Subject: Mini camera quadcopter, 200,000 a year

Hello,

We are a consumer brand and want a palm-sized quadcopter with a live camera for first-time pilots aged 14 and over. It will be made for us under contract, 200,000 a year. Owners will fly it indoors, or outside on calm, dry days.

Ready to fly, it should weigh 31 g. It must fit a carrying space 140 mm square and stand no more than 30 mm high. We need 0.12 hours in the air, just over seven minutes, at 3.7 V nominal and about 8 W in ordinary flying. At half charge it should still lift 1.3 times its own weight.

Beginners let go of the sticks, so it must hold its height by itself. They also lose track of which end is the front, so that must be plain in a dim room. They will brush walls and furniture, and the blades should not touch either. Some landings will be upside down; it should fly again afterwards.

The battery must come out by hand for charging and must refuse to go in the wrong way. Our USB charging lead exists already and ends in two 1 mm pins, 2.5 mm apart. The aircraft must also work with our 2.4 GHz hand transmitter and send a 640 x 480 picture to a phone over Wi-Fi.

We sell spare propellers, and spares for whatever shields them, and owners must be able to fit them without tools. Our shelf colour is red this season. We want to change it later without touching the rest of the aircraft. No wires should show.

The maker will be a general toy and small-electronics contractor. It has metal stamping, plastics moulding, printing and painting, die casting, circuit assembly and turned parts, with the usual suppliers of cells, motors, springs, fasteners, magnets and packaging.

Regards,
Product manager

**Design reasoning**

**What 31 g and seven minutes ask for**

I size the flight loads for 36.4 g, my estimate with mouldable walls, because the 31 g target is hard to reach. Each rotor then carries 36.4 / 4 = 9.1 gf in hover. Lifting 1.3 times the weight at half charge takes 47 gf in all. For a landing on its back I let one motor take three times the whole weight: 3 x 0.36 N = 1.1 N.

**Fixed arms, because the space allows them**

Folding arms would pack smaller, but each needs a pivot, a latch and two motor wires that flex. With the motors on a 60 mm square, the aircraft measures about 124 x 123 mm over its guards, so it fits the 140 mm space unfolded. The arms are fixed and hollow, and run 35 degrees from the crosswise axis.

**Rotor size between two limits**

The propellers are 45.2 mm across, which leaves 14.8 mm between neighbouring circles. With the same gaps, 60 mm propellers would need a 75 mm square and measure 153 mm over the guards, too wide. Propellers of 30 mm would fit easily, but for the same thrust the ideal hover power rises as 1 / diameter, by half, and flight time suffers.

**One small motor on each propeller**

Hover needs about 0.42 mN·m at 19,500 rpm, and full throttle 0.7 mN·m at 25,000 rpm. A 6 x 15 mm coreless brushed motor turns 50,000 rpm unloaded at 3.7 V, which is 0.71 mN·m per ampere. Blocked, it draws 3.7 / 1.8 ohm = 2.1 A and gives 1.5 mN·m. It is rated for 0.5 mN·m continuously and 0.7 at peak, so full throttle is for bursts.

Gearing would add a wheel and a shaft at every corner for torque that is not needed. Brushless motors need three switched phases each; these need one transistor each. Diagonal pairs turn the same way, so their reaction torques balance.

Thrust is at most 0.15 N a rotor. The motor's own bronze bushes carry it, and at the root of a front arm it makes only 0.15 x 18 = 2.7 N·mm. Handling and landings govern the arms.

The motor also sets the height: the can runs from 6.1 to 21.1 mm above the floor, and the propeller hub ends at 29.5 mm.

**Landing on its back**

Each can is pushed up against a lip in the upper frame, where four flats grip it lightly. A cup in the lower frame bears on its other end with three ribs and leaves the inner side free for the wires. Friction alone would let a blow on the propeller walk the motor down, so a screw beside each pod holds the cup up.

The weak section is the 0.95 mm pad at that screw: 1.1 N x 9.6 mm / 0.41 mm³ = about 26 MPa. ABS yields at about 40 MPa and stands that, but a hard drop will exceed it, so these pads must be made thicker.

**Two black shells and a coloured canopy**

A single open frame would be lighter but would show its wires. I split the airframe at 10 mm height into an upper and a lower shell, both injection moulded in ABS. Walls are about 1 mm, with mostly 0.6 to 1 degree of draft. Where steel shuts on steel, at slots and notches, the edges lean 3.5 degrees. The seam is the parting plane of both shells, so the hollow arms and motor bores need no slides.

The canopy is a separate red ABS moulding on three snap hooks, so a new colour changes only that piece. Its power button is a tongue cut in the shell. A silver-painted ABS trim marks the tail. Two clear 3 mm lamps in the black ABS nose mark the front. In a dim room the trim alone would be lost, so a red 3 mm lamp shines from the tail. It is glued into a notch over the battery's mouth, open below, which needs no slide either.

**Guards and propellers the owner can change**

Both are moulded in polypropylene, which bends a long way before it breaks. A propeller presses onto the 0.8 mm shaft; at full throttle the grip must carry 0.7 / 0.4 = 1.75 N at the shaft's surface. The clockwise propellers and the two arms they belong to carry dimples.

A guard slides up a tapered dovetail until an eye in its tab catches a barb. A fingernail lifts the tab. A full ring would shield better but weigh more, so each guard covers 90 degrees, with 7.4 mm between blade tip and rim. A flat wall from any side meets a rim first. About 70 mm stays open between the rims at front and rear, and 49 mm at each side.

**A battery that goes in one way**

A bare pouch on a flying lead is lighter, but a beginner can bend it or pull on its wires. I put a 300 mAh lithium polymer cell, 30 mm long, in an ABS tray with a snap-on lid. A 250 mAh cell would save 5 mm and, with its shorter tray, 1.5 g, but a steady 8 W empties it in 6.9 minutes. The pack slides in at the tail, where it stands out 8 mm with its fingernail lip, and its plug meets a header on the flight board. The lid stands out 0.7 mm along one side, so the bay refuses the pack upside down. A 0.85 mm bump on a sprung tongue holds it.

The plug takes 1 mm pins at 2.5 mm pitch, like the charging lead, and is rated for 9 A. Full throttle draws 4.1 A, and the cell's 25C rating allows 7.5 A. Four blocked rotors would draw about 6.6 A, held down by the resistance of pack and plug. The pack stands that but the motors would overheat, so the controller cuts them after 0.2 s.

**Height, picture and radio**

A barometer on the flight board senses height. Propeller wash would disturb it, so an open-cell foam ring surrounds it, squeezed from 2 to 1.4 mm between the board and the deck. The flight board is FR4, 20 x 30 x 0.8 mm. The camera and its Wi-Fi board are bought. The lens looks through an open pupil in the nose, flared for a 60 degree view.

**Wires inside the arms**

Each motor's pair leaves downward, turns in the foot, rises behind the can and runs along the arm to the board. A slit beside the screw boss grips it. The radio's wire antenna goes up through the deck and lies under the canopy.

**Building and opening it**

All electrics but the battery go into the upper frame while it lies open, and no wire is fixed to the lower frame. The lower frame closes over the motors with six screws, two at the bow and four at the pods. Canopy, trim, battery, guards and propellers follow. For repair, six screws free the lower frame.

A new motor must be soldered in. The Wi-Fi board must be unscrewed before its plug or the camera's flexible lead can be reached. I accept both for the small size.

**Against the brief**

- Mass 31 g: missed. The estimate is 36.4 g, 17% over, the price of guards, a camera, walls thick enough to mould and a cell for seven minutes. Would you accept that, plus what the longer rims below add?
- 140 mm square: met, about 124 x 123 mm.
- Height 30 mm: met, 29.5 mm at the hubs.
- 0.12 hours: to be tested. A steady 8 W takes 8 x 0.12 / 3.7 = 0.26 Ah in that time, so the cell must give 87% of its 0.30 Ah at a drain of 2.2 A. If it gives all, it lasts 8.3 minutes at 8 W, and 9.5 in hover at 1.9 A.
- 3.7 V, about 8 W: voltage met. Hover takes 3.7 x 1.9 = 7.0 W; mixed flying is to be tested.
- Lift of 1.3 at half charge: to be tested. The estimate is 51 / 36.4 = 1.40, before longer rims add their mass; above 51 / 1.3 = 39 g it would fall short.
- Holding height: to be tested, indoors and outside on a calm, dry day.
- Front plain in a dim room: to be tested. The two clear lamps show from ahead and the red one from behind.
- Brushing walls: to be tested. About 1 N at the middle of a rim is the limit, and less at its ends.
- Brushing furniture: missed. A chair leg can enter between the guards. Each rim must run further round, until no chair leg reaches a blade; its longer ends may need more struts.
- Upside-down landing: to be tested, once the pads at the pods' screws are thicker.
- Battery: one way only is met by the lid's edge. Upside down, the pack is 23.6 mm wide in a 23.2 mm bay, and its plug lies 4.1 mm too low for the header. The pull by fingernail over the bump is to be tested.
- Charging lead: pin size and pitch met. Polarity is to be tested with your lead, because the plug's two holes alone would take it either way round. A reversed charge could set the cell on fire, so the pack is ordered with a protection board that blocks it; that too is to be tested, with the lead in the wrong way round.
- Transmitter and phone picture: to be tested with your units.
- Spares without tools: not shown yet. The press and snap fits need none, but the hand forces must be worked out. The foot should stand on a table while a propeller is pushed on; otherwise the pad at the pod's screw takes the push, and a grip of 1.75 N makes 1.75 x 9.6 / 0.41 = 41 MPa there, too much for the present pad. Repeated changes are to be tested.
- Colour change: met, canopy only.
- No wires showing: narrowly missed. None runs outside, but the slots in the feet give a glimpse of the motor wires, the grille in the belly shows the camera's lead, and the slot round the power button shows the antenna. The grille and the button's slot must be screened inside. The slots in the feet must be closed, and the cup's fit on the can worked out again, because without slots it can't spring.
- 200,000 a year: not shown. The guards alone come to 800,000, so mould cavities and assembly time must be worked out with the maker.

**Still open**

The model below doesn't have the longer rims, the closed feet, the screens at the grille and the button, or the thicker pads yet.

- Holding up release: rims, the slots in the feet, the grille, the button's slot, the pads, the sums and tests named above and your answer on mass.

design.py (build123d, millimetres) builds the pieces and their assembly, and ends with product, the parts list, where each made piece names the folder of its shop programs. Its other words: bodies: what moves as one, the first standing still; joins: how the copies of a body hold; joints: a tree, each at 0 in the pose drawn; after: joints that move first; holds_by: the pair that keeps a setting, or hand, or load; followers: pushed along until they touch; cables: drawn only; order: each copy with the way it comes from, and how far; show: about six seconds of the product at work; comes_out: pulls right out; limbs: a latch, tab or flap that bends as part of its piece; yearly: how many are made in a year; spec: the ratings, loads, sizes and flows of such a product; drives: what moves each axis; balances: it walks, flies, swims or balances. Part 1 of 2:

FILE: design.py
"""Mini camera quadcopter: four coreless motors in a two-shell ABS frame. Nose toward -y, floor at z = 0."""

import functools
import math
from itertools import accumulate

from build123d import *


# Layout
MOTOR_XY = 30                    # motor axes on a 60 square, 85 across the diagonal
ARM_ANGLE = 35                   # arms and guards, from the x axis
SEAM = 10                        # between the upper and the lower frame
WALL, STOUT = 0.95, 1            # floors and roofs; upright walls and ribs
DRAFT, SHUT_OFF = 1, 3.5         # walls; the edges of slots and notches, where the mould's halves shut on each other
CORNER_R, ROOT_R = 0.5, 0.3      # inside corners between walls; roots of ribs and bosses
PLAY, LATCH_PLAY, GLUE_GAP, BOARD_PLAY = 0.1, 0.12, 0.08, 0.2    # each side
LEAD_IN = 0.3
CORNERS = [(-1, -1), (1, -1), (1, 1), (-1, 1)]
BLADE_ANGLES = [127, 53, 131, 41]

# Hull: half plan at the seam from nose to tail, and how it rounds off above and below
HULL_PLAN = [(0, -36.4), (5, -36.4), (9, -36.3), (11.5, -35.4), (13.4, -32.5), (14.5, -28.3), (15.2, -23), (15.2, -17), (14.8, -10), (14.2, -2),
             (13.9, 6), (14.3, 13), (14.4, 19), (14.2, 23), (13.7, 25.3), (12.3, 26.5), (9.5, 26.8), (5, 26.8), (0, 26.8)]    # tail
ROOF, SHOULDER = 18, 2.2
BELLY, BILGE, BOW_RAKE, BOW_START = 1.8, 1.7, 5.8, -10
DECK_WINDOWS = [[(8, -28.6), (8, -24), (3.9, -24), (3.9, -20.3)], [(8.6, -14.6), (8.6, -11.5), (7, -8), (5.2, 4.6)]]    # half plans
DECK_RIB_Y, DECK_RIB_H = -19.1, 2.4    # carries the board's front post when the button is pressed

# Canopy: half plan, and its crown as (y, height) rows of arcs
CANOPY_PLAN = [(0, -39), (4.5, -38.4), (8.9, -36.7), (11.4, -34.4), (13, -31.5), (13.8, -28.3), (14.1, -24.5), (14.2, -20), (14, -16.8), (13.3, -14.5), (11.9, -12.6),
               (10.2, -10.9), (9.2, -9.5), (8.7, -7.5), (8.1, -4), (7.4, 0.5), (6.8, 5.5), (6.3, 9.8), (5.9, 12), (4.8, 13.2), (2.8, 13.5), (0, 13.5)]
CANOPY_PLAN_Z, TURRET_FOOT = 21, 13.5
CROWN = [(-42, 18.9), (-32, 22.5), (-22, 24.7), (-12, 25.8), (-2, 26), (8, 25.2), (18, 23.5)]
CROWN_TOP, CROWN_R, CANOPY_T = max(z for _, z in CROWN), 32, 1
CANOPY_EDGE = 0.45
CREASE, CREASE_W, CREASE_DEPTH = [(9, -37.6), (12.6, -25.8), (14.3, -14)], 0.35, 0.15
BUTTON_Y, BUTTON_D, BUTTON_SLOT, BUTTON_NECK, BUTTON_ROOT = -6.7, 6.2, 0.5, 3.2, -0.3
SIGN_R, SIGN_W, SIGN_SPAN = 2, 0.6, 250    # the open ring and the bar sunk into the button
STEM_D, REST_D, REST_Z = 1.6, 1.8, 24.2
GATE_AT, GATE_D = (-2.4, -10), 1.7    # the frame's gate post; the canopy leaves 0.5 over it for the vestige
HOOK_X, HOOK_Y, TAIL_HOOK_Y = 11.1, -16, 11.5    # outer faces of the hooks
HOOK_W, HOOK_T, HOOK_BARB, HOOK_TIP, HOOK_ROOT = 3, 1.12, 0.4, 1.3, 20.8

# Arms: (along the arm from the motor, half width at the seam, height of the flank, half width of the top, height of the top)
FRONT_ARM = [(-3.6, 2.3, 18.6, 1.4, 19.4), (-22, 2.9, 19.2, 1.8, 20.1)]
REAR_ARM = [(-3.6, 2.3, 19.1, 1.9, 19.4), (-33, 6.3, 16.6, 5, 21.3)]
ARM_FLOOR_T, ARM_FLOOR_DROP = STOUT, 0.6
FRONT_FLOOR_U, REAR_FLOOR_U = -21, -25          # where the floors enter the belly
KEEL_H = 2.6                                    # under each rear floor, at the belly
PRY_U, PRY_W, PRY_H = -6, 1.2, 0.6              # notch in each rear arm's edge, beside the pod
DIMPLE_D, DIMPLE_H, DIMPLE_U, DIMPLE_R = 1.4, 0.15, -15, 4    # under the clockwise propellers and under their two arms

# Motor 615 and its pod
CAN_D, CAN_L, CAN_Z, SHAFT_D, SHAFT_OUT = 6, 15, 6.1, 0.8, 5.8
BUSH_D, BUSH_H = 2.4, 0.8
POD_TOP, POD_R, FLARE_R, FLARE_H = 22, 4, 4.45, 1.2
POD_GRIP, CUP_PLAY, LIP_HOLE_D = 0.04, 0.06, 3.4    # on the diameter
GRIP_L, GRIP_ANGLES = 2, (35, 145, 215, 325)        # four flats between the slots
SLOT_W, SLOT_ANGLES, TOP_SLOT_Z, FOOT_SLOT_Z = 0.9, (60, 120, 240, 300), 18.8, 7.5
PAD_TOP_U, PAD_U, PAD_HALF, PAD_KNEE, POD_EDGE = 4, 5.2, 2.5, 19.4, 0.2
RAIL_U, RAIL_HALF, RAIL_ROOT_U, RAIL_ROOT_HALF = 5.5, 2.35, 3, 1.1
RAIL_BEVEL = 25     # on the rail's two corners, behind the guard
RAIL_GRIP = 0.04    # the guard's jaws are sprung apart by this on each flank
BARB_Z, BARB_H, BARB_W, BARB_OUT = 18.6, 2.4, 1.8, 0.7
CUP_Z, CUP_R, FOOT_D = 3, 4, 3.4
CUP_RIB_U, CUP_RIB_HALF = 5.05, 1.6
GUSSET, GUSSET_HALF = [(-8.4, SEAM), (-6, 5.4), (-2.8, CUP_Z)], 2.2

# Guard
RIM_R, RIM_W, RIM_Z, RIM_H, RIM_SPAN = 30.9, 1.8, 26.8, 1.4, 90
STRUT_ANGLE, STRUT_W, STRUT_H, STRUT_Z, STRUT_KNEE, STRUT_BEND = 26.5, 1.2, 1.4, 13.5, 23.4, 5
ROOT_PLAN, ROOT_Z0, ROOT_Z1 = [(3.1, 3.3), (5.8, 3.6), (6.6, 2.4)], 9.1, 14.6
BLEND_R, BLEND_W, BLEND_H = (6.2, 8.6), 1.7, 2    # where the struts swell into the root
TAB_W, TAB_T, TAB_TOP, EYE_W, EYE_Z = 4.2, 1, 19.9, 2, 15.2

# Propeller: (radius, leading edge, trailing edge, blade angle, thickness)
BLADE = [(1.1, 1.6, -1.7, 26, 1.1), (3.5, 2.1, -2.7, 25, 1.05), (7, 2.6, -3.6, 22, 1), (10.5, 3.1, -4.1, 19, 0.95), (14, 3.4, -4.2, 16, 0.95), (17, 3.3, -3.9, 14, 0.9),
         (19.3, 2.9, -3.3, 12, 0.9), (21, 2.2, -2.4, 11, 0.9), (22, 1.5, -1.6, 10, 0.85), (22.6, 0.6, -0.6, 10, 0.7)]    # thick enough to fill
BLADE_CAMBER = 0.025
AEROFOIL = [(0, 0.25), (0.06, 0.75), (0.3, 1), (0.6, 0.98), (0.82, 0.75), (1, 0.22)]    # (share of the chord, share of the thickness): a round nose and a fine tail
PROP_Z, HUB_D, HUB_UP, HUB_DOWN, NECK_D, NECK_L, VENT_D = 26.5, 4.4, 3, 1.5, 2.4, 1.9, 0.55
PROP_BORE, PROP_GRIP = 0.84, 0.75    # three flats in the bore grip the 0.8 shaft

# Tail trim: its section (x, drop) runs along a ridge of (y, height) rows
TRIM_RIDGE = [(0, 20.8), (6, 23.3), (12, 24.8), (18, 24.8), (24, 23.5)]
TRIM_TOP, TRIM_UNDER = [(6, -0.8), (7.2, 0), (8, 0), (17, -4.4)], [(8.9, -1.8), (17, -5.7)]
TRIM_PLAN = [(6.4, 15.4), (7.9, 15.2), (11.5, 12.7), (10.3, 2.2), (12.4, 5), (15.7, 7.3), (14.3, 15.4), (12.1, 18.7), (8.1, 23.8), (6, 22.3)]
TRIM_PEG_AT, TRIM_PEG_D, TRIM_SEAT_D, TRIM_SEAT_Z = (7.4, 17.6), 1.6, 3.4, 22.4
TRIM_EDGE, TRIM_BLEND = 0.3, 0.7
SCOOP_WALL = [(0, 17), (6.6, 17), (8.4, 16.8), (12.2, 13.6), (11.7, 4.4)]    # middle line of the wall that carries the trim
SCOOP_LIP, SCOOP_LIP_Z = [(11.7, 4.9), (7.2, -1.8)], 19.4                   # and of the low lip that closes each scoop in front

# Nose with the lamps and the chin
NOSE_Y, NOSE_BACK, NOSE_HALF, NOSE_KNEE, NOSE_Z, NOSE_RAKE = -37, -30.5, 10.8, 12.4, 8.7, 0.8
TOOTH_W, TOOTH_PROUD = 3.2, 0.7
BROW_Z, BROW_R, BROW_L = 18.2, 1.4, 1.5
FLANGE_HALF, FLANGE_Z0, FLANGE_Z1 = 12, 10.2, 14.6
LAMP_X, LAMP_Z, LAMP_D, LAMP_BEZEL_D, LAMP_SEAT_Y = 7, 16.5, 3, 3.9, -33
LAMP_PITCH, LAMP_LEG = 2.5, 4
TAIL_LAMP_Y, TAIL_LAMP_Z = 23.2, 14.75    # back of the red lamp, over the battery's mouth
LENS_Z, RING_D, RING_Y, DOME_D, DOME_H = 8.8, 8.5, -36.1, 7, 0.5
PUPIL_D, PUPIL_FLARE = 2.2, 30    # the open hole in the dome; its cone clears the camera's 60 degree field
CHIN = [(-35.3, 4.7, 4.4), (-34.4, 6.1, 5), (-33.2, 6.9, 5.3), (-31.8, 7.2, 5.45), (-30.4, 7.3, 5.5)]    # (y, half width, half height)
CAMERA_SEAT_Y, CAMERA_W, CAMERA_L, CAMERA_CORNER, BARREL_D, BARREL_L = -33.6, 6.5, 4, 0.6, 5.5, 1.7
POCKET_L = 2.6    # the square pocket that keeps the camera level

# Battery module, its bay and its plug
CELL_W, CELL_L, CELL_H = 20.5, 30, 7    # 702030 pouch at its largest
PROTECTION_W, PROTECTION_L, PROTECTION_H = 16, 2.5, 5.5    # its board, folded against its sealed end
CELL_PLAY, SWELL = 0.15, 0.8    # each side; over the cell, for its tape and a tenth of its thickness
PACK_WALL, LID_T, PACK_L, PACK_Y = 1.05, WALL, 42.5, -10
PACK_W, PACK_H = CELL_W + 2 * (CELL_PLAY + PACK_WALL), PACK_WALL + CELL_H + SWELL + LID_T
BAY_PLAY, PACK_Z = 0.15, BELLY + WALL
BAY_HALF, BAY_TOP = PACK_W / 2 + BAY_PLAY, PACK_Z + PACK_H + BAY_PLAY
PACK_MID, CELL_Y = PACK_Y + PACK_L / 2, 14.7
KEY_W = 0.7    # the lid stands out along one side, so that the pack enters one way only
LID_HOOK_Y, LID_HOOK_W, LID_HOOK_L = -18.3, 2.4, 5
PULL_W, PULL_L, PULL_H = 10, 2.5, 1.8
CATCH_Y, CATCH_ROOT, CATCH_W, CATCH_H = 20, 10, 9, 0.85
PLUG_W, PLUG_L, PLUG_H, EAR_W, EAR_T, TAIL_L = 5.6, 3.5, 3.6, 1, 0.8, 1.8
PLUG_Z = PACK_Z + PACK_H - LID_T - PLAY - PLUG_H / 2
PIN_PITCH, PIN_D, PIN_L, LEG_HOLE_D = 2.5, 1, 3.1, 1.2
SOCKET_L, SOCKET_Y, LEG_Y = 3.2, PACK_Y - 0.25, -12.3
STOP_X, STOP_L, STOP_H, GUIDE_H = 9.2, 3, 3, 1.8
TRACK_Y, LEDGES_Y, COMB_Y, COMB_Z = -7, (-5, 3.5), 14.2, 15.6    # the two rails over the pack: their front end, the board's ledges, and the notch for the rear motors' leads
VENT_Y, VENT_W, VENT_L, SIDE_VENT_AT, SIDE_VENT_W = -0.2, 18, 15, (8.4, 17), 3

# Boards
BOARD_W, BOARD_L, BOARD_T, BOARD_Y, BOARD_Z, BOARD_R = 20, 30, 0.8, -5, 14.7, 1.5
BOARD_TOP = BOARD_Z + BOARD_T
BOARD_SCREWS_Y, BOARD_HOLE_D = (-17.5, 7.5), 1.6
SWITCH_W, SWITCH_L, SWITCH_H, SWITCH_TRAVEL, PLUNGER_D, PLUNGER_H = 4, 3, 1.4, 0.2, 1.8, 0.6
BARO_AT, BARO_W, BARO_L, BARO_H = (-5, -11.7), 2.5, 2, 0.95
FOAM_W, FOAM_T, FOAM_SQUEEZE, FOAM_HOLE_D = 6.4, 2, 0.3, 3.4
MOTOR_PAD_X, MOTOR_PADS_Y = 8.6, (11.2, 13.3)    # wire pads, from the board's middle
LAMP_PADS_X, LAMP_PADS_Y = (3, 4.6), -13.6
TAIL_LAMP_PAD = (4.2, 13.4)
WIFI_PADS, ANTENNA_PAD = [(-6.2, -2.8), (-6.2, -4.3), (-6.2, -5.8)], (2.7, 13.7)
MOTOR_LEAD_D, ANTENNA_D, ANTENNA_Z = 0.5, 0.6, 19.6
WIFI_W, WIFI_L, WIFI_T, WIFI_Y, WIFI_Z, WIFI_HOLES_X = 15, 12, 0.8, -21.9, SEAM, 6    # parts downward, toward the grille
WIFI_PEG_D, WIFI_POST_D = 1.5, 2.4
WIFI_SOCKET_X, WIFI_SOCKET_W, WIFI_SOCKET_L, WIFI_SOCKET_H = 5, 5, 4.1, 2.9    # JST SH, three poles at 1 mm
WIFI_PLUG_W, WIFI_PLUG_L, WIFI_PLUG_H, WIFI_PLUG_IN = 4, 4.6, 2, 3.2
GRILLE_PITCH, GRILLE_SLOTS, GRILLE_L, GRILLE_W = 3, 5, 4.4, 1.2

# Screws
SCREW_D, SCREW_L, HEAD_D, PILOT_D, CLEAR_D, BOSS_D = 1.4, 5, 2.7, 1.1, 1.6, 3
FRONT_SCREW, FRONT_SEAT = (10.6, -27.5), SEAM - STOUT
POD_SCREW_U, POD_BOSS_D, POD_PILOT_TOP, POD_SEAT = -9.6, 2.8, 18.4, SEAM - WALL    # one beside each pod draws its foot up under the motor
LEAD_SLIT, LEAD_Z = 2 * MOTOR_LEAD_D, 14    # between that screw's boss and the arm's wall; it grips the motor's pair at this height

ON_FLOOR = (Align.CENTER, Align.CENTER, Align.MIN)
HANGING = (Align.CENTER, Align.CENTER, Align.MAX)
UP, DOWN, FRONT, REAR = [0, 0, 1], [0, 0, -1], [0, -1, 0], [0, 1, 0]


def slope(height, angle=DRAFT):
    return height * math.tan(math.radians(angle))


def both_sides(half):
    """A closed outline from its half, mirrored in the first coordinate."""
    return [*half, *((-a, b) for a, b in reversed(half))]


def both_flanks(half):
    """A closed outline from its half, mirrored in the second coordinate."""
    return [*((a, -b) for a, b in half), *reversed(half)]


def pod_place(sx, sy):
    """A motor's axis on the floor, with x pointing outward along its arm."""
    return Location((sx * MOTOR_XY, sy * MOTOR_XY, 0), (0, 0, math.degrees(math.atan2(sy * math.sin(math.radians(ARM_ANGLE)), sx * math.cos(math.radians(ARM_ANGLE))))))


PODS = [pod_place(*corner) for corner in CORNERS]
FRONT_PODS, REAR_PODS = PODS[:2], PODS[2:]
FRONT_SCREWS = [(side * FRONT_SCREW[0], FRONT_SCREW[1]) for side in (-1, 1)]
ARMS = [(pod_place(sx, sy), FRONT_ARM if sy < 0 else REAR_ARM, sx) for sx, sy in CORNERS]    # sx points across the arm to its tail side
TRIM_PEGS = [(side * TRIM_PEG_AT[0], TRIM_PEG_AT[1]) for side in (-1, 1)]


def turned(profile):
    """A solid of revolution about z from (radius, height) corners."""
    with BuildPart() as part:
        with BuildSketch(Plane.XZ):
            Polygon(*profile, align=None)
        revolve(axis=Axis.Z)
    return part.part


def drafted(corners, z0, z1, angle=DRAFT, radius=0):
    """A prism from a plan at z0 that narrows on its way to z1."""
    area = sum(a[0] * b[1] - a[1] * b[0] for a, b in zip(corners, [*corners[1:], corners[0]]))
    ring = [Vector(corner) for corner in (corners if area > 0 else corners[::-1])]
    inward = [Vector(0, 0, 1).cross(b - a).normalized() for a, b in zip(ring, [*ring[1:], ring[0]])]
    mitres = [(a + b) / (1 + a.dot(b)) for a, b in zip([inward[-1], *inward], inward)]
    with BuildPart() as part:
        for z, inset in ((z0, 0), (z1, slope(abs(z1 - z0), angle))):
            with BuildSketch(Plane.XY.offset(z)) as plan:
                Polygon(*(corner + mitre * inset for corner, mitre in zip(ring, mitres)), align=None)
                if radius:
                    fillet(plan.vertices(), radius - inset)
        loft(ruled=True)
    return part.part


def oblong(x0, x1, y0, y1):
    return [(x0, y0), (x1, y0), (x1, y1), (x0, y1)]


def slab(profile, half, plane=Plane.XZ):
    """A profile drawn out to both sides of its plane."""
    with BuildPart() as part:
        with BuildSketch(plane):
            Polygon(*profile, align=None)
        extrude(amount=half, both=True)
    return part.part


def rib_plan(line, thick):
    """The plan of a rib along a middle line."""
    ways = [(Vector(b) - Vector(a)).normalized() for a, b in zip(line, line[1:])]
    mitres = [Vector(0, 0, 1).cross(a + b) / (1 + a.dot(b)) * thick / 2 for a, b in zip([ways[0], *ways], [*ways, ways[-1]])]
    left, right = ([tuple(Vector(at) + mitre * side)[:2] for at, mitre in zip(line, mitres)] for side in (1, -1))
    return [*left, *reversed(right)]


def post(d, z0, z1, angle=DRAFT):
    """A round boss of diameter d at its free end z1, thicker at its root z0."""
    return turned([(0, z0), (d / 2 + slope(abs(z1 - z0), angle), z0), (d / 2, z1), (0, z1)])


def boss(d, z0, z1, angle=DRAFT):
    """A post that stands on a wall's face at z0, with a round root."""
    root, sunk = d / 2 + slope(abs(z1 - z0), angle), z0 + math.copysign(WALL / 3, z0 - z1)
    with BuildPart() as part:
        with BuildSketch(Plane.XZ) as section:
            Polygon((0, sunk), (root + ROOT_R + 0.05, sunk), (root + ROOT_R + 0.05, z0), (root, z0), (d / 2, z1), (0, z1), align=None)
            fillet(section.vertices().sort_by_distance((root, z0))[0], ROOT_R)
        revolve(axis=Axis.Z)
    return part.part


def normals(plan):
    """Outward normals of a half plan."""
    ring = [(-plan[1][0], plan[1][1]), *plan, (-plan[-2][0], plan[-2][1])]
    ways = [(Vector(b) - Vector(a)).normalized() + (Vector(c) - Vector(b)).normalized() for a, b, c in zip(ring, ring[1:], ring[2:])]
    return [Vector(way.Y, -way.X).normalized() for way in ways]


def contour(plan, points):
    """A smooth closed level line through the moved points of a half plan."""
    run = [0, *accumulate(math.dist(a, b) for a, b in zip(plan, plan[1:]))]
    right = Edge.make_spline(points, [Vector(1, 0), Vector(-1, 0)], parameters=run, scale=False)
    return Wire([right, right.mirror(Plane.YZ)])


def hull(end, rounding, rake, wall, flank):
    """The hull from the seam to the level end. With a wall: the room inside, which runs past the seam."""
    height, steps = abs(end - SEAM), 8
    first, last = (-1 / height, 1 - wall / height) if wall else (0, 1)
    levels = []
    for t in (first + (last - first) * k / steps for k in range(steps + 1)):
        points = []
        for (x, y), normal in zip(HULL_PLAN, normals(HULL_PLAN)):
            bow = rake * max((y - BOW_START) / (HULL_PLAN[0][1] - BOW_START), 0) ** 2 * (1 + 0.6 * min(x / NOSE_HALF, 1) ** 2)
            lean = slope(1) + (4 * rounding * t ** 3 - bow * normal.Y) / height
            inset = slope(height * t) + rounding * t ** 4 + flank * math.hypot(1, lean)
            points.append(Vector(x, y + bow * t, SEAM + (end - SEAM) * t) - normal * inset)
        levels.append(contour(HULL_PLAN, points))
    return Solid.make_loft(levels)


@functools.cache
def back(wall=0):
    return hull(ROOF, SHOULDER, 0, wall, wall * 1.08)


@functools.cache
def belly(wall=0):
    return hull(BELLY, BILGE, BOW_RAKE, wall, wall * STOUT / WALL)


def canopy_prism(z0, inset0, inset1, z1=28):
    levels = [contour(CANOPY_PLAN, [Vector(x, y, z) - normal * inset for (x, y), normal in zip(CANOPY_PLAN, normals(CANOPY_PLAN))]) for z, inset in ((z0, inset0), (z1, inset1))]
    return Solid.make_loft(levels, ruled=True)


@functools.cache
def turret():
    """The canopy's outline, carried down into the hull."""
    return canopy_prism(TURRET_FOOT, -slope(CANOPY_PLAN_Z - TURRET_FOOT), slope(28 - CANOPY_PLAN_Z))


@functools.cache
def above_crown(depth=0):
    """All that lies over the canopy's crown, lowered by depth."""
    half, radius, rows = 17, CROWN_R - depth, []
    for y, z in CROWN:
        edge = z - CROWN_R + math.sqrt(radius ** 2 - half ** 2)
        arc = Edge.make_three_point_arc((-half, y, edge), (0, y, z - depth), (half, y, edge))
        rows.append(Wire([arc, *Wire.make_polygon([(half, y, edge), (half, y, 32), (-half, y, 32), (-half, y, edge)], close=False).edges()]))
    return Solid.make_loft(rows)


def arm_row(rows, u):
    share = (u - rows[0][0]) / (rows[1][0] - rows[0][0])
    return [a + (b - a) * share for a, b in zip(*rows)]


def arm_inside(rows, u, z=SEAM):
    """Half the width between an arm's walls."""
    return arm_row(rows, u)[1] - WALL - slope(z - SEAM)


def pod_screw(rows, side):
    """Where the screw beside a pod stands in its arm: off the middle, so that the leads pass."""
    return POD_SCREW_U, side * (LEAD_SLIT + POD_BOSS_D / 2 + slope(LEAD_Z - SEAM, 0.6) - arm_inside(rows, POD_SCREW_U, LEAD_Z))


def arm_section(u, half, flank, top_half, top, foot=SEAM, radius=0):
    with BuildSketch(Plane.YZ.offset(u)) as section:
        Polygon(*both_sides([(half + slope(SEAM - foot), foot), (half - slope(flank - SEAM), flank), (top_half, top)]), align=None)
        if radius:
            fillet(section.vertices().group_by(Axis.Y)[-1], radius)
    return section.sketch.wire()


def arm(rows):
    return Solid.make_loft([arm_section(*row) for row in rows], ruled=True)


def arm_room(rows, wall):
    sections = []
    for u in (-2, rows[1][0] + wall):
        _, half, flank, top_half, top = arm_row(rows, u)
        knee, roof_half = min(flank - 0.4 - wall * 0.7, top - wall - 0.7), min(top_half - wall * 0.75, half - wall - 0.3)
        sections.append(arm_section(u, half - wall, knee, roof_half, top - wall, SEAM - 1, CORNER_R))
    return Solid.make_loft(sections, ruled=True)


def wire_ways(wall):
    """The rooms in the four arms, open below; they pass under the canopy's rim."""
    rim = canopy_prism(ROOF - wall, WALL - wall + 0.1, WALL - wall - 0.1)
    return [pod * arm_room(rows, wall) - rim for pods, rows in ((FRONT_PODS, FRONT_ARM), (REAR_PODS, REAR_ARM)) for pod in pods]


def pod_slots(z_end, z_open, inner, radius):
    """Four slots that show the can and let the pod spring. Each widens and deepens toward its open end."""
    with BuildPart() as slots:
        with BuildSketch(Plane.YZ.offset(inner)) as slot:
            flare = slope(abs(z_open - z_end), SHUT_OFF)
            Polygon(*both_sides([(SLOT_W / 2, z_end), (SLOT_W / 2 + flare, z_open)]), align=None)
            fillet([v for v in slot.vertices() if abs(v.Y - z_end) < 0.01], radius)
        blade = extrude(amount=FLARE_R + 0.3 - inner, mode=Mode.PRIVATE) & slab([(CAN_D / 2 - 0.1, z_end), (inner, z_open), (FLARE_R + 1, z_open), (FLARE_R + 1, z_end)], SLOT_W)
        for angle in SLOT_ANGLES:
            add(blade.rotate(Axis.Z, angle))
    return slots.part


def top_slots():
    return pod_slots(TOP_SLOT_Z, POD_TOP + 1, CAN_D / 2 - 0.4, 0.4)


def foot_slots():
    return pod_slots(FOOT_SLOT_Z, CUP_Z - 1, CAN_D / 2 - 0.8, 0.2)


def dovetail(z, grow=0):
    """Plan of the flanks of the guard's rail at a height, drawn on past its face. Rail and channel share it, and so their taper."""
    flank, grow = (RAIL_HALF - RAIL_ROOT_HALF) / (RAIL_U - RAIL_ROOT_U), grow - slope(z - SEAM, 0.65)
    return both_flanks([(RAIL_ROOT_U, RAIL_ROOT_HALF + grow), (RAIL_U + 1, RAIL_HALF + flank + grow)])


RAIL_PROFILE = [(RAIL_U - 0.1, SEAM), (RAIL_U, BARB_Z - 0.3), (RAIL_U - 0.05, PAD_KNEE), (PAD_TOP_U, POD_TOP)]


def rail_face_half(z):
    """Half the width of the rail's face at a height, between its two bevels."""
    return RAIL_HALF - 0.1 - slope(z - SEAM, SHUT_OFF)


def rail_bevel():
    """Takes the corner off the rail, more of it toward the top."""
    (u0, z0), (u1, z1) = RAIL_PROFILE[:2]
    with BuildPart() as bevel:
        for z in (SEAM - 1, POD_TOP):
            u, w = u0 + (u1 - u0) * (z - z0) / (z1 - z0), rail_face_half(z)
            with BuildSketch(Plane.XY.offset(z)):
                Polygon((u + slope(0.3, RAIL_BEVEL), w - 0.3), (u + 1, w + 1.2), (u - slope(1.2, RAIL_BEVEL), w + 1.2), align=None)
        loft(ruled=True)
    return bevel.part


def pod_head():
    """Outside of the upper pod: tube, flare, the pad that takes the arm, and the guard's dovetail rail with its barb."""
    with BuildPart() as pod:
        add(turned([(0, SEAM), (POD_R + slope(POD_TOP - SEAM, 0.7), SEAM), (POD_R, POD_TOP - 0.25), (POD_R - 0.25, POD_TOP), (0, POD_TOP)]))
        pad = slab([(-2, SEAM), (-2, POD_TOP), (-PAD_TOP_U, POD_TOP), (-PAD_U + 0.15, PAD_KNEE), (-PAD_U, SEAM)], 3)
        add(pad & drafted(oblong(-7, -1, -PAD_HALF - 0.1, PAD_HALF + 0.1), SEAM, POD_TOP + 1))
        for z in (SEAM, POD_TOP + 1):
            with BuildSketch(Plane.XY.offset(z)):
                Polygon(*dovetail(z), align=None)
        add(slab([(2, SEAM), *RAIL_PROFILE, (2, POD_TOP)], 3) & loft(ruled=True, mode=Mode.PRIVATE))
        corners = [e for e in pod.edges() if e.length > POD_TOP - SEAM - 1 and abs(e.center().Y) > 1]    # where pad and rail leave the tube
        roots = pod.part.fillet(CORNER_R, corners) & post(2 * FLARE_R + 0.4, SEAM, POD_TOP - 1, 0)
        slants = [f for f in pod.faces().filter_by(GeomType.PLANE) if 0.2 < f.normal_at().Z < 0.9 and f.center().Z > PAD_KNEE]
        fillet([e for f in slants for e in f.edges() if e.center().Z > PAD_KNEE + 0.1], POD_EDGE)
        add(roots)
        add(turned([(0, SEAM), (FLARE_R, SEAM), (FLARE_R - 0.02, SEAM + 0.3), (POD_R, SEAM + FLARE_H + 0.4), (0, SEAM + FLARE_H + 0.4)]))
        add([rail_bevel(), rail_bevel().mirror(Plane.XZ)], mode=Mode.SUBTRACT)
        add(slab([(RAIL_U - 0.3, BARB_Z - BARB_H - 0.8), (RAIL_U + BARB_OUT, BARB_Z - 0.5), (RAIL_U + BARB_OUT, BARB_Z), (RAIL_U - 0.3, BARB_Z)], BARB_W / 2))
    return pod.part


def motor_bore():
    """Takes the 615 motor's 6 x 15 can from below; four flats grip it under the lip, and the foot's cup holds its other end."""
    grip, slip, top = (CAN_D - POD_GRIP) / 2, CAN_D / 2 + 0.02, CAN_Z + CAN_L
    mouth = slip + slope(top - SEAM, 0.6)
    with BuildPart() as bore:
        add(turned([(0, SEAM - 1), (mouth + LEAD_IN, SEAM - 1), (mouth + LEAD_IN, SEAM), (mouth, SEAM + LEAD_IN), (slip, top), (LIP_HOLE_D / 2, top), (LIP_HOLE_D / 2, POD_TOP + 1), (0, POD_TOP + 1)]))
        flat = slab([(grip, top), (grip, top - GRIP_L), (mouth, top - 2 * GRIP_L), (mouth, top)], 1)
        for angle in GRIP_ANGLES:
            add(flat.rotate(Axis.Z, angle), mode=Mode.SUBTRACT)
    return bore.part


def nose_gap():
    half = NOSE_HALF + PLAY
    return drafted(oblong(-half - slope(28 - SEAM, 0.6), half + slope(28 - SEAM, 0.6), -45, NOSE_BACK + 0.5), 28, SEAM - 0.5, 0.6)


def bay_mouth(z0, z1, key=0):
    """The battery's way through the tail, wider at the seam; the upper frame's half has room for the lid's key."""
    half = BAY_HALF + slope(abs(z1 - z0), SHUT_OFF)
    return drafted(oblong(-half, half + key, 21, 31), z0, z1, SHUT_OFF)


def tail_lamp_notch():
    """Takes the tail lamp from below; it opens into the battery's mouth."""
    half, low = LAMP_D / 2 + GLUE_GAP, BAY_TOP - 0.5
    with BuildPart() as notch:
        with BuildSketch(Plane.XZ.offset(-24)):
            with Locations((0, TAIL_LAMP_Z)):
                Circle(half)
            Polygon(*both_sides([(half, TAIL_LAMP_Z), (half + slope(TAIL_LAMP_Z - low, SHUT_OFF), low)]), align=None)
        extrude(amount=-5)
    return notch.part


def pry_notch():
    return drafted(oblong(PRY_U - PRY_W / 2, PRY_U + PRY_W / 2, -4, 4), SEAM - 0.1, SEAM + PRY_H, 5)


def rib_root(x0, x1, y0, y1, z):
    """The round root of a rib that hangs from a ceiling at z, between x0 and x1."""
    with BuildPart() as root:
        with BuildSketch(Plane.XZ.offset(-y0)):
            Polygon(*oblong(x0 - ROOT_R, x1 + ROOT_R, z - ROOT_R, z + WALL / 3), align=None)
            with Locations((x0 - ROOT_R, z - ROOT_R), (x1 + ROOT_R, z - ROOT_R)):
                Circle(ROOT_R + 0.02, mode=Mode.SUBTRACT)
        extrude(amount=y0 - y1)
    return root.part


def battery_track():
    """A rail from the tail wall forward: the pack slides under it, clear of the board, which lies against its flank and its two ledges."""
    inner = BOARD_W / 2 + BOARD_PLAY
    with BuildPart() as track:
        add(drafted(oblong(inner, inner + WALL, TRACK_Y, HULL_PLAN[-1][1]), BAY_TOP, CANOPY_PLAN_Z, -0.5))
        chamfer(track.edges().filter_by(Axis.Y).group_by(Axis.Z)[0].sort_by(Axis.X)[0], 0.15)
        for y in LEDGES_Y:
            add(drafted(oblong(BOARD_W / 2 - 0.7, inner + 0.5, y - STOUT / 2, y + STOUT / 2), ROOF, BOARD_TOP, 0.6))
        add(rib_root(inner - 0.04, inner + WALL + 0.04, TRACK_Y, HULL_PLAN[-1][1], ROOF - WALL) - REAR_PODS[0] * arm_room(REAR_ARM, WALL - 0.05))
        # A notch that grips the rear motor's pair
        add(slab([(COMB_Y + y, z) for y, z in both_sides([(LEAD_SLIT / 2 + 0.2, BAY_TOP - 0.1), (LEAD_SLIT / 2 + 0.04, BAY_TOP + 0.3), (LEAD_SLIT / 2, COMB_Z + MOTOR_LEAD_D / 2)])], 15, Plane.YZ), mode=Mode.SUBTRACT)
        add(back(WALL / 2) + REAR_PODS[0] * arm_room(REAR_ARM, WALL / 2), mode=Mode.INTERSECT)
    return track.part


def pod_boss(rows, side):
    """Takes the screw beside a pod; a web ties it to the arm's tail wall."""
    u, w = pod_screw(rows, side)
    with BuildPart() as part:
        with Locations((u, w)):
            add(post(POD_BOSS_D, POD_TOP, SEAM, 0.6))
        add(drafted(oblong(u - 1.1, u + 1.1, w, w + side * 4), POD_TOP, SEAM, 0.6))
        add(arm_room(rows, WALL / 2), mode=Mode.INTERSECT)
    return part.part


def well():
    """The room between the deck and the canopy. It leaves the deck's rib standing, and its floor has round corners."""
    with BuildPart() as room:
        add(canopy_prism(ROOF, WALL + 0.2, WALL + 0.05))
        add(drafted(oblong(-15, 15, DECK_RIB_Y - STOUT / 2, DECK_RIB_Y + STOUT / 2), ROOF - 0.1, ROOF + DECK_RIB_H, 0.6), mode=Mode.SUBTRACT)
        fillet(room.edges().group_by(Axis.Z)[0], CORNER_R)
    return room.part


def make_upper_frame():
    ceiling = ROOF - WALL
    with BuildPart() as frame:
        # Skin: hull, arms with round roots, the rim under the canopy, and pods
        add(back())
        with Locations(*REAR_PODS):
            add(arm(REAR_ARM))
        fillet([e for e in frame.edges(Select.NEW) if SEAM + 1 < e.center().Z < ROOF + 0.1], CORNER_R)
        with Locations(*FRONT_PODS):
            add(arm(FRONT_ARM))
        fillet([e for e in frame.edges(Select.NEW) if e.bounding_box().size.Z > (ROOF - SEAM) / 2], CORNER_R)
        add(turret() - above_crown(CANOPY_T))
        fillet([e for e in frame.edges(Select.NEW) if abs(e.center().Z - ROOF) < 0.01 and e.length > 10], CORNER_R)
        split(bisect_by=Plane.XY.offset(REST_Z), keep=Keep.BOTTOM)
        add(nose_gap(), mode=Mode.SUBTRACT)
        for pod in PODS:
            add(pod * pod_head())
        # The trim's wall, and a scoop between it and the canopy on each side
        wall = [(-x, y) for x, y in SCOOP_WALL[:0:-1]] + SCOOP_WALL[1:]
        add(drafted(rib_plan(wall, STOUT + 0.1), ROOF - 2.5, REST_Z, 0.6) & under_trim(TRIM_UNDER))
        add(lip := drafted(rib_plan(SCOOP_LIP, STOUT + 0.1), ROOF - 1.5, SCOOP_LIP_Z))
        add(lip.mirror(Plane.YZ))
        # Hollow: the well over the deck, the room under it, wire ways and motor bores
        add(well(), mode=Mode.SUBTRACT)
        add(back(WALL), mode=Mode.SUBTRACT)
        add(wire_ways(WALL), mode=Mode.SUBTRACT)
        for pod in PODS:
            add(pod * motor_bore(), mode=Mode.SUBTRACT)
            add(pod * top_slots(), mode=Mode.SUBTRACT)
        with Locations(*REAR_PODS):
            add(pry_notch(), mode=Mode.SUBTRACT)
        add(bay_mouth(SEAM - 0.5, BAY_TOP, KEY_W), mode=Mode.SUBTRACT)
        add(tail_lamp_notch(), mode=Mode.SUBTRACT)
        # Rails over the battery, and the groove for the nose
        add(track := battery_track())
        add(track.mirror(Plane.YZ))
        groove = ((NOSE_BACK - 5.5, NOSE_BACK - STOUT - PLAY / 2, SEAM), (NOSE_BACK + PLAY / 2, NOSE_BACK + 1.2, SEAM), (NOSE_BACK - 2, NOSE_BACK + 1, FLANGE_Z1 + PLAY))
        ribs = [drafted(oblong(NOSE_HALF + 0.25, 16, y0, y1), ROOF, end, 0.6) for y0, y1, end in groove]
        for piece in ribs:
            add(piece := piece & back(WALL / 2))
            add(piece.mirror(Plane.YZ))
        with Locations((ANTENNA_PAD[0], DECK_RIB_Y)):
            add(drafted(oblong(-ANTENNA_D / 2 - 0.1, ANTENNA_D / 2 + 0.1, -1, 1), ROOF + DECK_RIB_H, ANTENNA_Z - ANTENNA_D / 2, 7), mode=Mode.SUBTRACT)    # grips the antenna
        # Bosses
        with Locations(*FRONT_SCREWS):
            add(boss(BOSS_D, ceiling, SEAM, 0.6))
        for pod, rows, side in ARMS:
            add(pod * pod_boss(rows, side))
            add(pod * Pos(pod_screw(rows, side)) * pilot(SEAM, POD_PILOT_TOP), mode=Mode.SUBTRACT)
        with Locations((WIFI_HOLES_X, WIFI_Y)):
            add(boss(BOSS_D, ceiling, WIFI_Z + WIFI_T, 0.6))
            add(pilot(WIFI_Z + WIFI_T, ceiling - 0.2), mode=Mode.SUBTRACT)
        with Locations((-WIFI_HOLES_X, WIFI_Y)):
            add(boss(WIFI_POST_D, ceiling, WIFI_Z + WIFI_T, 0.6))
            add(turned([(0, WIFI_Z + WIFI_T), (WIFI_PEG_D / 2, WIFI_Z + WIFI_T), (WIFI_PEG_D / 2, WIFI_Z), (WIFI_PEG_D / 2 - LEAD_IN, WIFI_Z - 0.4), (0, WIFI_Z - 0.4)]))
        with Locations(*((0, y) for y in BOARD_SCREWS_Y)):
            add(boss(BOSS_D, ceiling, BOARD_TOP))
            add(boss(BOSS_D, ROOF, BOARD_Z + SCREW_L + 1.5))
            add(pilot(BOARD_TOP, BOARD_Z + SCREW_L + 0.6), mode=Mode.SUBTRACT)
        with Locations((0, BOARD_SCREWS_Y[0])):
            add(boss(REST_D, BOARD_Z + SCREW_L + 1.5, REST_Z))    # the canopy's rest
        with Locations(*FRONT_SCREWS):
            add(pilot(SEAM, ceiling - 0.2), mode=Mode.SUBTRACT)
        with Locations(*TRIM_PEGS):
            add(post(TRIM_SEAT_D, TRIM_SEAT_Z - 2.2, TRIM_SEAT_Z))
            add(turned([(0, TRIM_SEAT_Z - 3.6), (TRIM_PEG_D / 2 + GLUE_GAP, TRIM_SEAT_Z - 3.6), (TRIM_PEG_D / 2 + GLUE_GAP, TRIM_SEAT_Z - LEAD_IN), (TRIM_PEG_D / 2 + LEAD_IN, TRIM_SEAT_Z),
                        (TRIM_SEAT_D / 2 - 0.3, TRIM_SEAT_Z), (TRIM_SEAT_D / 2 - 0.2, REST_Z), (0, REST_Z)]), mode=Mode.SUBTRACT)
        # Windows in the deck and slots for the canopy's hooks
        with BuildSketch(Plane.XY.offset(ceiling - 0.1)) as windows:
            for half in DECK_WINDOWS:
                Polygon(*both_sides(half), align=None)
            fillet(windows.vertices(), 1)
            SlotArc(Edge.make_line((ANTENNA_PAD[0], 0), (ANTENNA_PAD[0], ANTENNA_PAD[1] + BOARD_Y)), 2 * ANTENNA_D)
            with Locations(*hook_places()):
                Polygon(*oblong(-HOOK_T - HOOK_BARB - 0.15, 0.05, -HOOK_W / 2 - PLAY, HOOK_W / 2 + PLAY), align=None)
        extrude(amount=WALL + CORNER_R + 0.2, mode=Mode.SUBTRACT)
        # A land that roofs the barometer, presses the foam ring onto the board all round it, and carries the gate post
        with Locations(BARO_AT):
            add(drafted(oblong(-FOAM_W / 2 - 0.8, FOAM_W / 2 + 0.8, -FOAM_W / 2 - 0.1, FOAM_W / 2 + 0.1), BOARD_TOP + FOAM_T * (1 - FOAM_SQUEEZE), ROOF, 0))
        with Locations(GATE_AT):
            add(boss(GATE_D, ROOF, REST_Z))
    return frame.part


def pilot(z0, z1):
    """A blind hole for a 1.4 self-tapping screw, entered from below."""
    taper = slope(z1 - z0, 0.6) / 2
    return turned([(0, z0 - 0.1), (PILOT_D / 2 + taper + LEAD_IN, z0 - 0.1), (PILOT_D / 2 + taper, z0 + 0.2), (PILOT_D / 2 - taper, z1), (0, z1)])


def hook_places():
    """The canopy's three hooks, with x pointing the way of the barb."""
    return [Location((HOOK_X, HOOK_Y)), Location((-HOOK_X, HOOK_Y, 0), (0, 0, 180)), Location((0, TAIL_HOOK_Y, 0), (0, 0, 90))]


def gusset_room(wall):
    """Lets the motor's leads turn up from the foot into the arm."""
    (u0, z0), (u1, z1), (u2, z2) = GUSSET
    profile = [(u0 + wall * 1.15 - 0.55, z0 + 1), (u1 + wall * 0.75, z1 + wall * 0.7), (u2 + wall * 0.3, z2 + wall), (-1, z2 + wall), (-1, z0 + 1)]
    return slab(profile, 3) & drafted(oblong(-12, 0, wall - GUSSET_HALF, GUSSET_HALF - wall), SEAM + 1, CUP_Z - 1, 0.6)


@functools.cache
def pod_foot():
    """Outside of the lower pod: cup, landing foot, gusset and outer rib."""
    with BuildPart() as cup:
        with BuildSketch(Plane.XZ) as section:
            Polygon((0, 0), (FOOT_D / 2 - 0.1, 0), (FOOT_D / 2, CUP_Z), (CUP_R, CUP_Z), (FLARE_R, SEAM), (0, SEAM), align=None)
            fillet([v for v in section.vertices() if v.Y < CUP_Z + 0.1 and abs(v.X - FOOT_D / 2) > 0.05 and v.X > 1], 1.2)
        revolve(axis=Axis.Z)
        add(slab([*GUSSET[:2], (GUSSET[2][0], CUP_Z + 0.1), (-1, CUP_Z + 0.1), (-1, SEAM)], 3) & drafted(oblong(-12, 0, -GUSSET_HALF, GUSSET_HALF), SEAM, CUP_Z - 1, 0.6))
        add(slab([(2, SEAM), (2, CUP_Z + 0.2), (CUP_RIB_U - 0.5, CUP_Z + 0.2), (CUP_RIB_U - 0.1, CUP_Z + 2.2), (CUP_RIB_U, SEAM)], 3) & drafted(oblong(1, 7, -CUP_RIB_HALF, CUP_RIB_HALF), SEAM, CUP_Z - 1))
    return cup.part


def cup_room():
    """Slips over the can's lower end; three ribs under its rim hold it against the pod's lip and keep the leads free."""
    slip, floor = (CAN_D + CUP_PLAY) / 2, CUP_Z + WALL
    with BuildPart() as room:
        add(turned([(0, 1.2), (0.65, 1.2), (0.75, floor), (slip - 0.75, floor), (slip - 0.12, floor + 0.8), (slip, CAN_Z), (slip + 0.05, SEAM - LEAD_IN), (slip + 0.05 + LEAD_IN, SEAM), (slip + 0.05 + LEAD_IN, SEAM + 1), (0, SEAM + 1)]))
        with PolarLocations(0, 3, start_angle=-90, angular_range=270):
            add(drafted(oblong(2.1, 4, -0.6, 0.6), CUP_Z, CAN_Z, 2), mode=Mode.SUBTRACT)
    return room.part


def arm_floor(rows, root, side):
    """The strip that closes an arm; it lies between the arm's walls, and ends in the pad that is screwed up beside the pod."""
    (u, w), low = pod_screw(rows, side), SEAM - ARM_FLOOR_DROP
    end, pad = u - POD_BOSS_D / 2 - 2 * PLAY, HEAD_D / 2 + 0.4
    with BuildPart() as floor:
        add(drafted(both_flanks([(at, arm_inside(rows, at) - PLAY) for at in (root, end)]), low, low + ARM_FLOOR_T, 0))
        chamfer(floor.edges().group_by(Axis.Z)[-1].sort_by(SortBy.LENGTH)[-2:], LEAD_IN)
        with BuildSketch(Plane.XY.offset(POD_SEAT)):
            Polygon(*both_flanks([(at, arm_inside(rows, at) + 0.05) for at in (end - STOUT, GUSSET[0][0] + 1)]), align=None)
            with Locations((u, w)):
                Circle(pad)
        extrude(amount=SEAM - POD_SEAT)
        if rows is REAR_ARM:
            keel = slab([(end, low + 0.1), (end, POD_SEAT + 0.05), (root + 4, low - KEEL_H), (root + 4, low + 0.1)], STOUT)
            add(keel & drafted(oblong(root, 0, -STOUT / 2, STOUT / 2), SEAM, BELLY, 0.6))
    return floor.part


def dimple(z):
    """Marks what turns clockwise, on an underside at height z."""
    return post(DIMPLE_D - 0.3, z - 0.3, z + DIMPLE_H, 45)


@functools.cache
def chin(grow=0):
    """The bulge round the lens."""
    rows = CHIN if grow >= 0 else CHIN[2:]
    return Solid.make_loft([Wire.make_ellipse(wide + grow, high + grow, Plane((0, y + (row is rows[-1]) * (grow < 0), LENS_Z), (1, 0, 0), (0, -1, 0))) for row in rows for y, wide, high in [row]])


def nose_seat(grow=PLAY):
    """The notch in the lower frame's bow that takes the nose and its chin."""
    with BuildPart() as seat:
        add(chin(grow))
        add(along_y(post(RING_D + 2 * grow, CHIN[1][0], NOSE_Y), z=LENS_Z))
        add(slab(both_sides([(NOSE_HALF + grow, NOSE_Z), (NOSE_HALF + grow + slope(SEAM + 6 - NOSE_Z, SHUT_OFF), SEAM + 6)]), 5, Plane.XZ.offset(5 - NOSE_BACK)))
    return seat.part


def make_lower_frame():
    floor = BELLY + WALL
    with BuildPart() as frame:
        # Skin: belly, arm floors and feet
        add(belly())
        for pod, rows, side in ARMS:
            add(pod * arm_floor(rows, FRONT_FLOOR_U if rows is FRONT_ARM else REAR_FLOOR_U, side))
        for pod, rows, side in ARMS[1::2]:
            add(pod * Pos(DIMPLE_U, side * (arm_inside(rows, DIMPLE_U) - DIMPLE_D) * (rows is REAR_ARM)) * dimple(SEAM - ARM_FLOOR_DROP), mode=Mode.SUBTRACT)
        with Locations(*PODS):
            add(pod_foot())
        # Hollow
        add(belly(WALL), mode=Mode.SUBTRACT)
        with Locations(*PODS):
            add(cup_room(), mode=Mode.SUBTRACT)
            add(gusset_room(WALL), mode=Mode.SUBTRACT)
            add(foot_slots(), mode=Mode.SUBTRACT)
        # A guide along each side of the battery, its two stops, and the screw towers
        inside = [drafted(oblong(side * (BAY_HALF - 0.08), side * 17, PACK_Y, HULL_PLAN[-1][1]), BELLY, floor + GUIDE_H) for side in (-1, 1)]
        inside += [Pos(*at) * post(HEAD_D + 0.4 + 2 * STOUT, BELLY, SEAM, 0.6) for at in FRONT_SCREWS]
        for piece in inside:
            add(piece & belly(WALL / 2))
        for side in (-1, 1):
            add(drafted(oblong(side * STOP_X - 0.6, side * STOP_X + 0.6, PACK_Y - STOP_L, PACK_Y), floor, floor + STOP_H, 0))
        add(nose_seat(), mode=Mode.SUBTRACT)
        add(bay_mouth(SEAM + 0.5, floor), mode=Mode.SUBTRACT)
        # Screw holes
        with Locations(*FRONT_SCREWS):
            add(screw_pocket(), mode=Mode.SUBTRACT)
        with Locations(*(pod * Pos(*pod_screw(rows, side), POD_SEAT) for pod, rows, side in ARMS)):
            Cylinder(CLEAR_D / 2, 2, align=ON_FLOOR, mode=Mode.SUBTRACT)
        # Vents under the Wi-Fi board and the cell, and the sprung tongue whose bump holds the battery in
        with BuildSketch(Plane.XY.offset(BELLY - 0.1)):
            with Locations((0, WIFI_Y + 1.5)), GridLocations(GRILLE_PITCH, 0, GRILLE_SLOTS, 1):
                SlotOverall(GRILLE_L, GRILLE_W, rotation=90)
            with Locations((0, VENT_Y)):
                RectangleRounded(VENT_W, VENT_L, 2)
            with Locations((0, SIDE_VENT_AT[1])), GridLocations(2 * SIDE_VENT_AT[0], 0, 2, 1):
                SlotOverall(VENT_L, SIDE_VENT_W, rotation=90)
            Polygon(*oblong(-CATCH_W / 2 - 1, CATCH_W / 2 + 1, CATCH_ROOT, CATCH_Y + 2.5), align=None)
            Polygon(*oblong(-CATCH_W / 2, CATCH_W / 2, CATCH_ROOT, CATCH_Y + 1.5), align=None, mode=Mode.SUBTRACT)
        extrude(amount=WALL + 0.2, mode=Mode.SUBTRACT)
        add(slab([(CATCH_Y - 0.9, floor), (CATCH_Y + 1.3, floor), (CATCH_Y + 0.15, floor + CATCH_H), (CATCH_Y - 0.9 + slope(CATCH_H, 35), floor + CATCH_H)], CATCH_W / 2 - 0.5, Plane.YZ))
    return frame.part


def screw_pocket():
    pocket = HEAD_D / 2 + 0.15
    return turned([(0, BELLY - 1), (pocket + slope(FRONT_SEAT - BELLY + 1, 0.6), BELLY - 1), (pocket, FRONT_SEAT), (CLEAR_D / 2, FRONT_SEAT), (CLEAR_D / 2, SEAM + 1), (0, SEAM + 1)])


def button_slot():
    with BuildSketch() as slot:
        with Locations((0, BUTTON_Y)):
            Circle(BUTTON_D / 2 + BUTTON_SLOT)
            Circle(BUTTON_D / 2, mode=Mode.SUBTRACT)
        Polygon(*oblong(-BUTTON_NECK / 2, BUTTON_NECK / 2, BUTTON_Y, BUTTON_ROOT), align=None, mode=Mode.SUBTRACT)
        for side in (-1, 1):
            x = side * (BUTTON_NECK + BUTTON_SLOT) / 2
            SlotArc(Edge.make_line((x, BUTTON_Y + math.sqrt((BUTTON_D / 2 + BUTTON_SLOT / 2) ** 2 - x ** 2) + 0.1), (x, BUTTON_ROOT)), BUTTON_SLOT)
    return slot.sketch

def hook():
    """Hangs from the canopy and catches under the deck."""
    catch = ROOF - WALL - LATCH_PLAY
    profile = [(-HOOK_T - 0.1, 27), (-HOOK_T, catch - HOOK_TIP), (-0.3, catch - HOOK_TIP), (HOOK_BARB, catch - 0.25), (HOOK_BARB, catch), (0, catch), (0, HOOK_ROOT), (HOOK_BARB + 0.02, HOOK_ROOT), (HOOK_BARB + 0.08, 27)]
    return slab(profile, 2) & drafted(oblong(-3, 3, -HOOK_W / 2 - 0.1, HOOK_W / 2 + 0.1), 27, catch - HOOK_TIP, 0.6)


def make_canopy():
    with BuildPart() as canopy:
        add(turret())
        add(above_crown(), mode=Mode.SUBTRACT)
        fillet(canopy.faces().sort_by(Axis.Z)[-1].edges(), CANOPY_EDGE)
        add(above_crown(CANOPY_T), mode=Mode.INTERSECT)
        # Three hooks and the button's stem
        for piece in (*(place * hook() for place in hook_places()), Pos(0, BUTTON_Y) * post(STEM_D, 27, BOARD_TOP + SWITCH_H + PLUNGER_H + PLAY)):
            add(piece - above_crown(CANOPY_T / 2))
        # A crease down each side, the ring that closes the button's outline, and the relief on its face
        with BuildSketch(Plane.XY.offset(15)) as lines:
            SlotArc(Edge.make_three_point_arc(*CREASE), CREASE_W)
            mirror(about=Plane.YZ)
            with Locations((0, BUTTON_Y)):
                Circle(BUTTON_D / 2 + BUTTON_SLOT - 0.1)
                Circle(BUTTON_D / 2 + 0.1, mode=Mode.SUBTRACT)
            SlotArc(Edge.make_circle(SIGN_R, Plane((0, BUTTON_Y, 0)), 90 - SIGN_SPAN / 2, 90 + SIGN_SPAN / 2), SIGN_W)
            SlotArc(Edge.make_line((0, BUTTON_Y), (0, BUTTON_Y - SIGN_R)), SIGN_W)
        add(extrude(lines.sketch, 13, mode=Mode.PRIVATE) & above_crown(CREASE_DEPTH), mode=Mode.SUBTRACT)
        # The button is a tongue
        extrude(Plane.XY.offset(22) * button_slot(), 6, mode=Mode.SUBTRACT)
    return canopy.part


def under_trim(section, blend=0):
    """All that lies under a section that runs along the trim's ridge."""
    with BuildPart() as under:
        for y, z in TRIM_RIDGE:
            with BuildSketch(Plane.XZ.offset(-y)) as row:
                Polygon(*both_sides([*((x, z + drop) for x, drop in section), (section[-1][0], SEAM)]), align=None)
                if blend:
                    fillet([v for v in row.vertices() if abs(v.X) < section[-1][0] - 1], blend)
        loft()
    return under.part


def make_tail_trim():
    with BuildPart() as trim:
        with BuildSketch(Plane.XY.offset(12)) as plan:
            Polygon(*both_sides(TRIM_PLAN), align=None)
            fillet([v for v in plan.vertices() if abs(v.X) > 14 and v.Y > 10 or 12 < abs(v.X) < 14], 6)
            fillet([v for v in plan.vertices() if any(math.dist((abs(v.X), v.Y), corner) < 0.01 for corner in TRIM_PLAN)], 2 * TRIM_EDGE)
        extrude(amount=16)
        add(under_trim(TRIM_TOP, TRIM_BLEND), mode=Mode.INTERSECT)
        top = [edge for face in trim.faces() if face.normal_at().Z > 0.5 for edge in face.edges()]
        fillet([edge for edge in top if sum(map(edge.is_same, top)) == 1], TRIM_EDGE)
        add(under_trim(TRIM_UNDER), mode=Mode.SUBTRACT)
        with Locations(*TRIM_PEGS):
            add(turned([(0, TRIM_SEAT_Z - 2.5), (TRIM_PEG_D / 2 - LEAD_IN, TRIM_SEAT_Z - 2.5), (TRIM_PEG_D / 2, TRIM_SEAT_Z - 2.2), (TRIM_PEG_D / 2, TRIM_SEAT_Z), (1.2, TRIM_SEAT_Z), (1.25, 23.5), (0, 23.5)]))
    return trim.part


def along_y(shape, x=0, z=0):
    """Lays a shape that was turned about z along y."""
    return Location((x, 0, z), (-90, 0, 0)) * shape


def nose_block(wall):
    """The nose panel with its side walls; with a wall, the room behind it."""
    depth = NOSE_BACK - NOSE_Y
    profile = [(NOSE_Y + wall, 24), (NOSE_Y + wall, NOSE_KNEE + wall * 1.2), (NOSE_Y + NOSE_RAKE + wall * 1.6, NOSE_Z + wall + slope(depth, 0.6)), (NOSE_BACK + wall, NOSE_Z + wall), (NOSE_BACK + wall, 24)]
    plan = both_sides([(NOSE_HALF - wall - slope(depth, 0.6), NOSE_Y + wall), (NOSE_HALF - wall, NOSE_BACK + wall)])
    return slab(profile, 12, Plane.YZ) & drafted(plan, 5, 25, 0)


def make_nose():
    with BuildPart() as nose:
        add(nose_block(0))
        fillet(nose.edges().filter_by(lambda e: abs(e.center().X) > NOSE_HALF - 0.2 and e.center().Y < NOSE_Y + NOSE_RAKE and e.length < 15), 0.7)
        # The face steps back between two teeth
        add(slab([(NOSE_Y - 1, NOSE_KNEE - 0.1), (NOSE_Y + 0.25, NOSE_KNEE - 0.1), (NOSE_Y + NOSE_RAKE + TOOTH_PROUD, NOSE_Z - 0.2), (NOSE_Y - 1, NOSE_Z - 0.2)], NOSE_HALF - TOOTH_W, Plane.YZ), mode=Mode.SUBTRACT)
        add(chin() & drafted(oblong(-9, 9, -40, NOSE_BACK), 0, 20, 0))
        add(along_y(turned([(0, RING_Y), (RING_D / 2 - 0.5, RING_Y), (RING_D / 2 - 0.1, RING_Y + 0.3), (RING_D / 2, RING_Y + 0.9), (0, RING_Y + 0.9)]), z=LENS_Z))
        add(along_y(dome(), z=LENS_Z))
        with BuildSketch(Plane.XZ.offset(-NOSE_BACK)):
            Polygon(*oblong(-FLANGE_HALF, FLANGE_HALF, FLANGE_Z0, FLANGE_Z1), align=None)
        extrude(amount=STOUT)
        # Hollow, but for the lens seat and the lamps' sleeves
        add(nose_block(STOUT) - along_y(post(RING_D - 1, NOSE_Y, CAMERA_SEAT_Y), z=LENS_Z), mode=Mode.SUBTRACT)
        add(chin(-STOUT), mode=Mode.SUBTRACT)
        for side in (-1, 1):
            cheek = drafted(oblong(side * (CAMERA_W / 2 - 0.3), side * (CAMERA_W / 2 + 1.35), -CAMERA_W / 2 + 0.4, CAMERA_W / 2 + 0.1), RING_Y + 0.9, CAMERA_SEAT_Y + POCKET_L, 0.6)
            add(along_y(cheek, z=LENS_Z) & (chin() + nose_block(STOUT / 2)))    # flanks the camera
            add(along_y(post(LAMP_D + 2 * STOUT, NOSE_Y + 0.5, LAMP_SEAT_Y, 0.6), side * LAMP_X, LAMP_Z))
            bore = [(0, NOSE_Y - 0.1), (LAMP_BEZEL_D / 2 + 0.05, NOSE_Y - 0.1), (LAMP_D / 2 + GLUE_GAP, NOSE_Y + 0.8), (LAMP_D / 2 + GLUE_GAP, LAMP_SEAT_Y - 0.3), (LAMP_D / 2 + 0.25, LAMP_SEAT_Y), (0, LAMP_SEAT_Y)]
            add(along_y(turned(bore), side * LAMP_X, LAMP_Z), mode=Mode.SUBTRACT)    # T-1 lamp
        add(lens_bore(), mode=Mode.SUBTRACT)
        # The panel's upper corners are round where they stand clear of the canopy
        with BuildSketch(Plane.XZ.offset(-NOSE_Y - BROW_L)):
            Polygon(*oblong(-NOSE_HALF - 1, NOSE_HALF + 1, BROW_Z - BROW_R, ROOF + 1), align=None)
            Polygon(*oblong(BROW_R - NOSE_HALF, NOSE_HALF - BROW_R, BROW_Z - BROW_R, ROOF + 1), align=None, mode=Mode.SUBTRACT)
            with Locations((0, BROW_Z - BROW_R)), GridLocations(2 * (NOSE_HALF - BROW_R), 0, 2, 1):
                Circle(BROW_R, mode=Mode.SUBTRACT)
        extrude(amount=BROW_L + 0.1, mode=Mode.SUBTRACT)
        add(above_crown(CANOPY_T + 0.05), mode=Mode.SUBTRACT)
    return nose.part


def dome():
    with BuildPart() as cap:
        with BuildSketch(Plane.XZ):
            with BuildLine():
                TangentArc((0, RING_Y - DOME_H), (DOME_D / 2, RING_Y), tangent=(1, 0))
                Polyline((DOME_D / 2, RING_Y), (0, RING_Y), (0, RING_Y - DOME_H))
            make_face()
        revolve(axis=Axis.Z)
    return cap.part


def lens_bore():
    """The camera's square pocket, its barrel's bore, and the open pupil that it looks through."""
    barrel, floor, half, mouth = BARREL_D / 2 + GLUE_GAP, CAMERA_SEAT_Y - BARREL_L - 0.05, CAMERA_W / 2 + GLUE_GAP, CAMERA_SEAT_Y + POCKET_L
    with BuildPart() as bore:
        add(turned([(0, NOSE_Y + 0.2), (PUPIL_D / 2 + slope(floor - NOSE_Y - 0.2, PUPIL_FLARE), NOSE_Y + 0.2), (PUPIL_D / 2, floor), (barrel, floor), (barrel, CAMERA_SEAT_Y - 0.2), (barrel + 0.2, CAMERA_SEAT_Y), (0, CAMERA_SEAT_Y)]))
        for y, grow in ((CAMERA_SEAT_Y, 0), (mouth - LEAD_IN, 0), (mouth + 0.01, LEAD_IN)):
            with BuildSketch(Plane.XY.offset(y)) as square:
                Rectangle(2 * (half + grow), 2 * (half + grow))
                chamfer(square.vertices(), CAMERA_CORNER - GLUE_GAP)
        loft(ruled=True)
    return along_y(bore.part, z=LENS_Z)


STRUT_PATH = [(RAIL_U + 0.3, STRUT_Z), (STRUT_KNEE, STRUT_Z), (RIM_R - 0.05, RIM_Z - 0.1)]
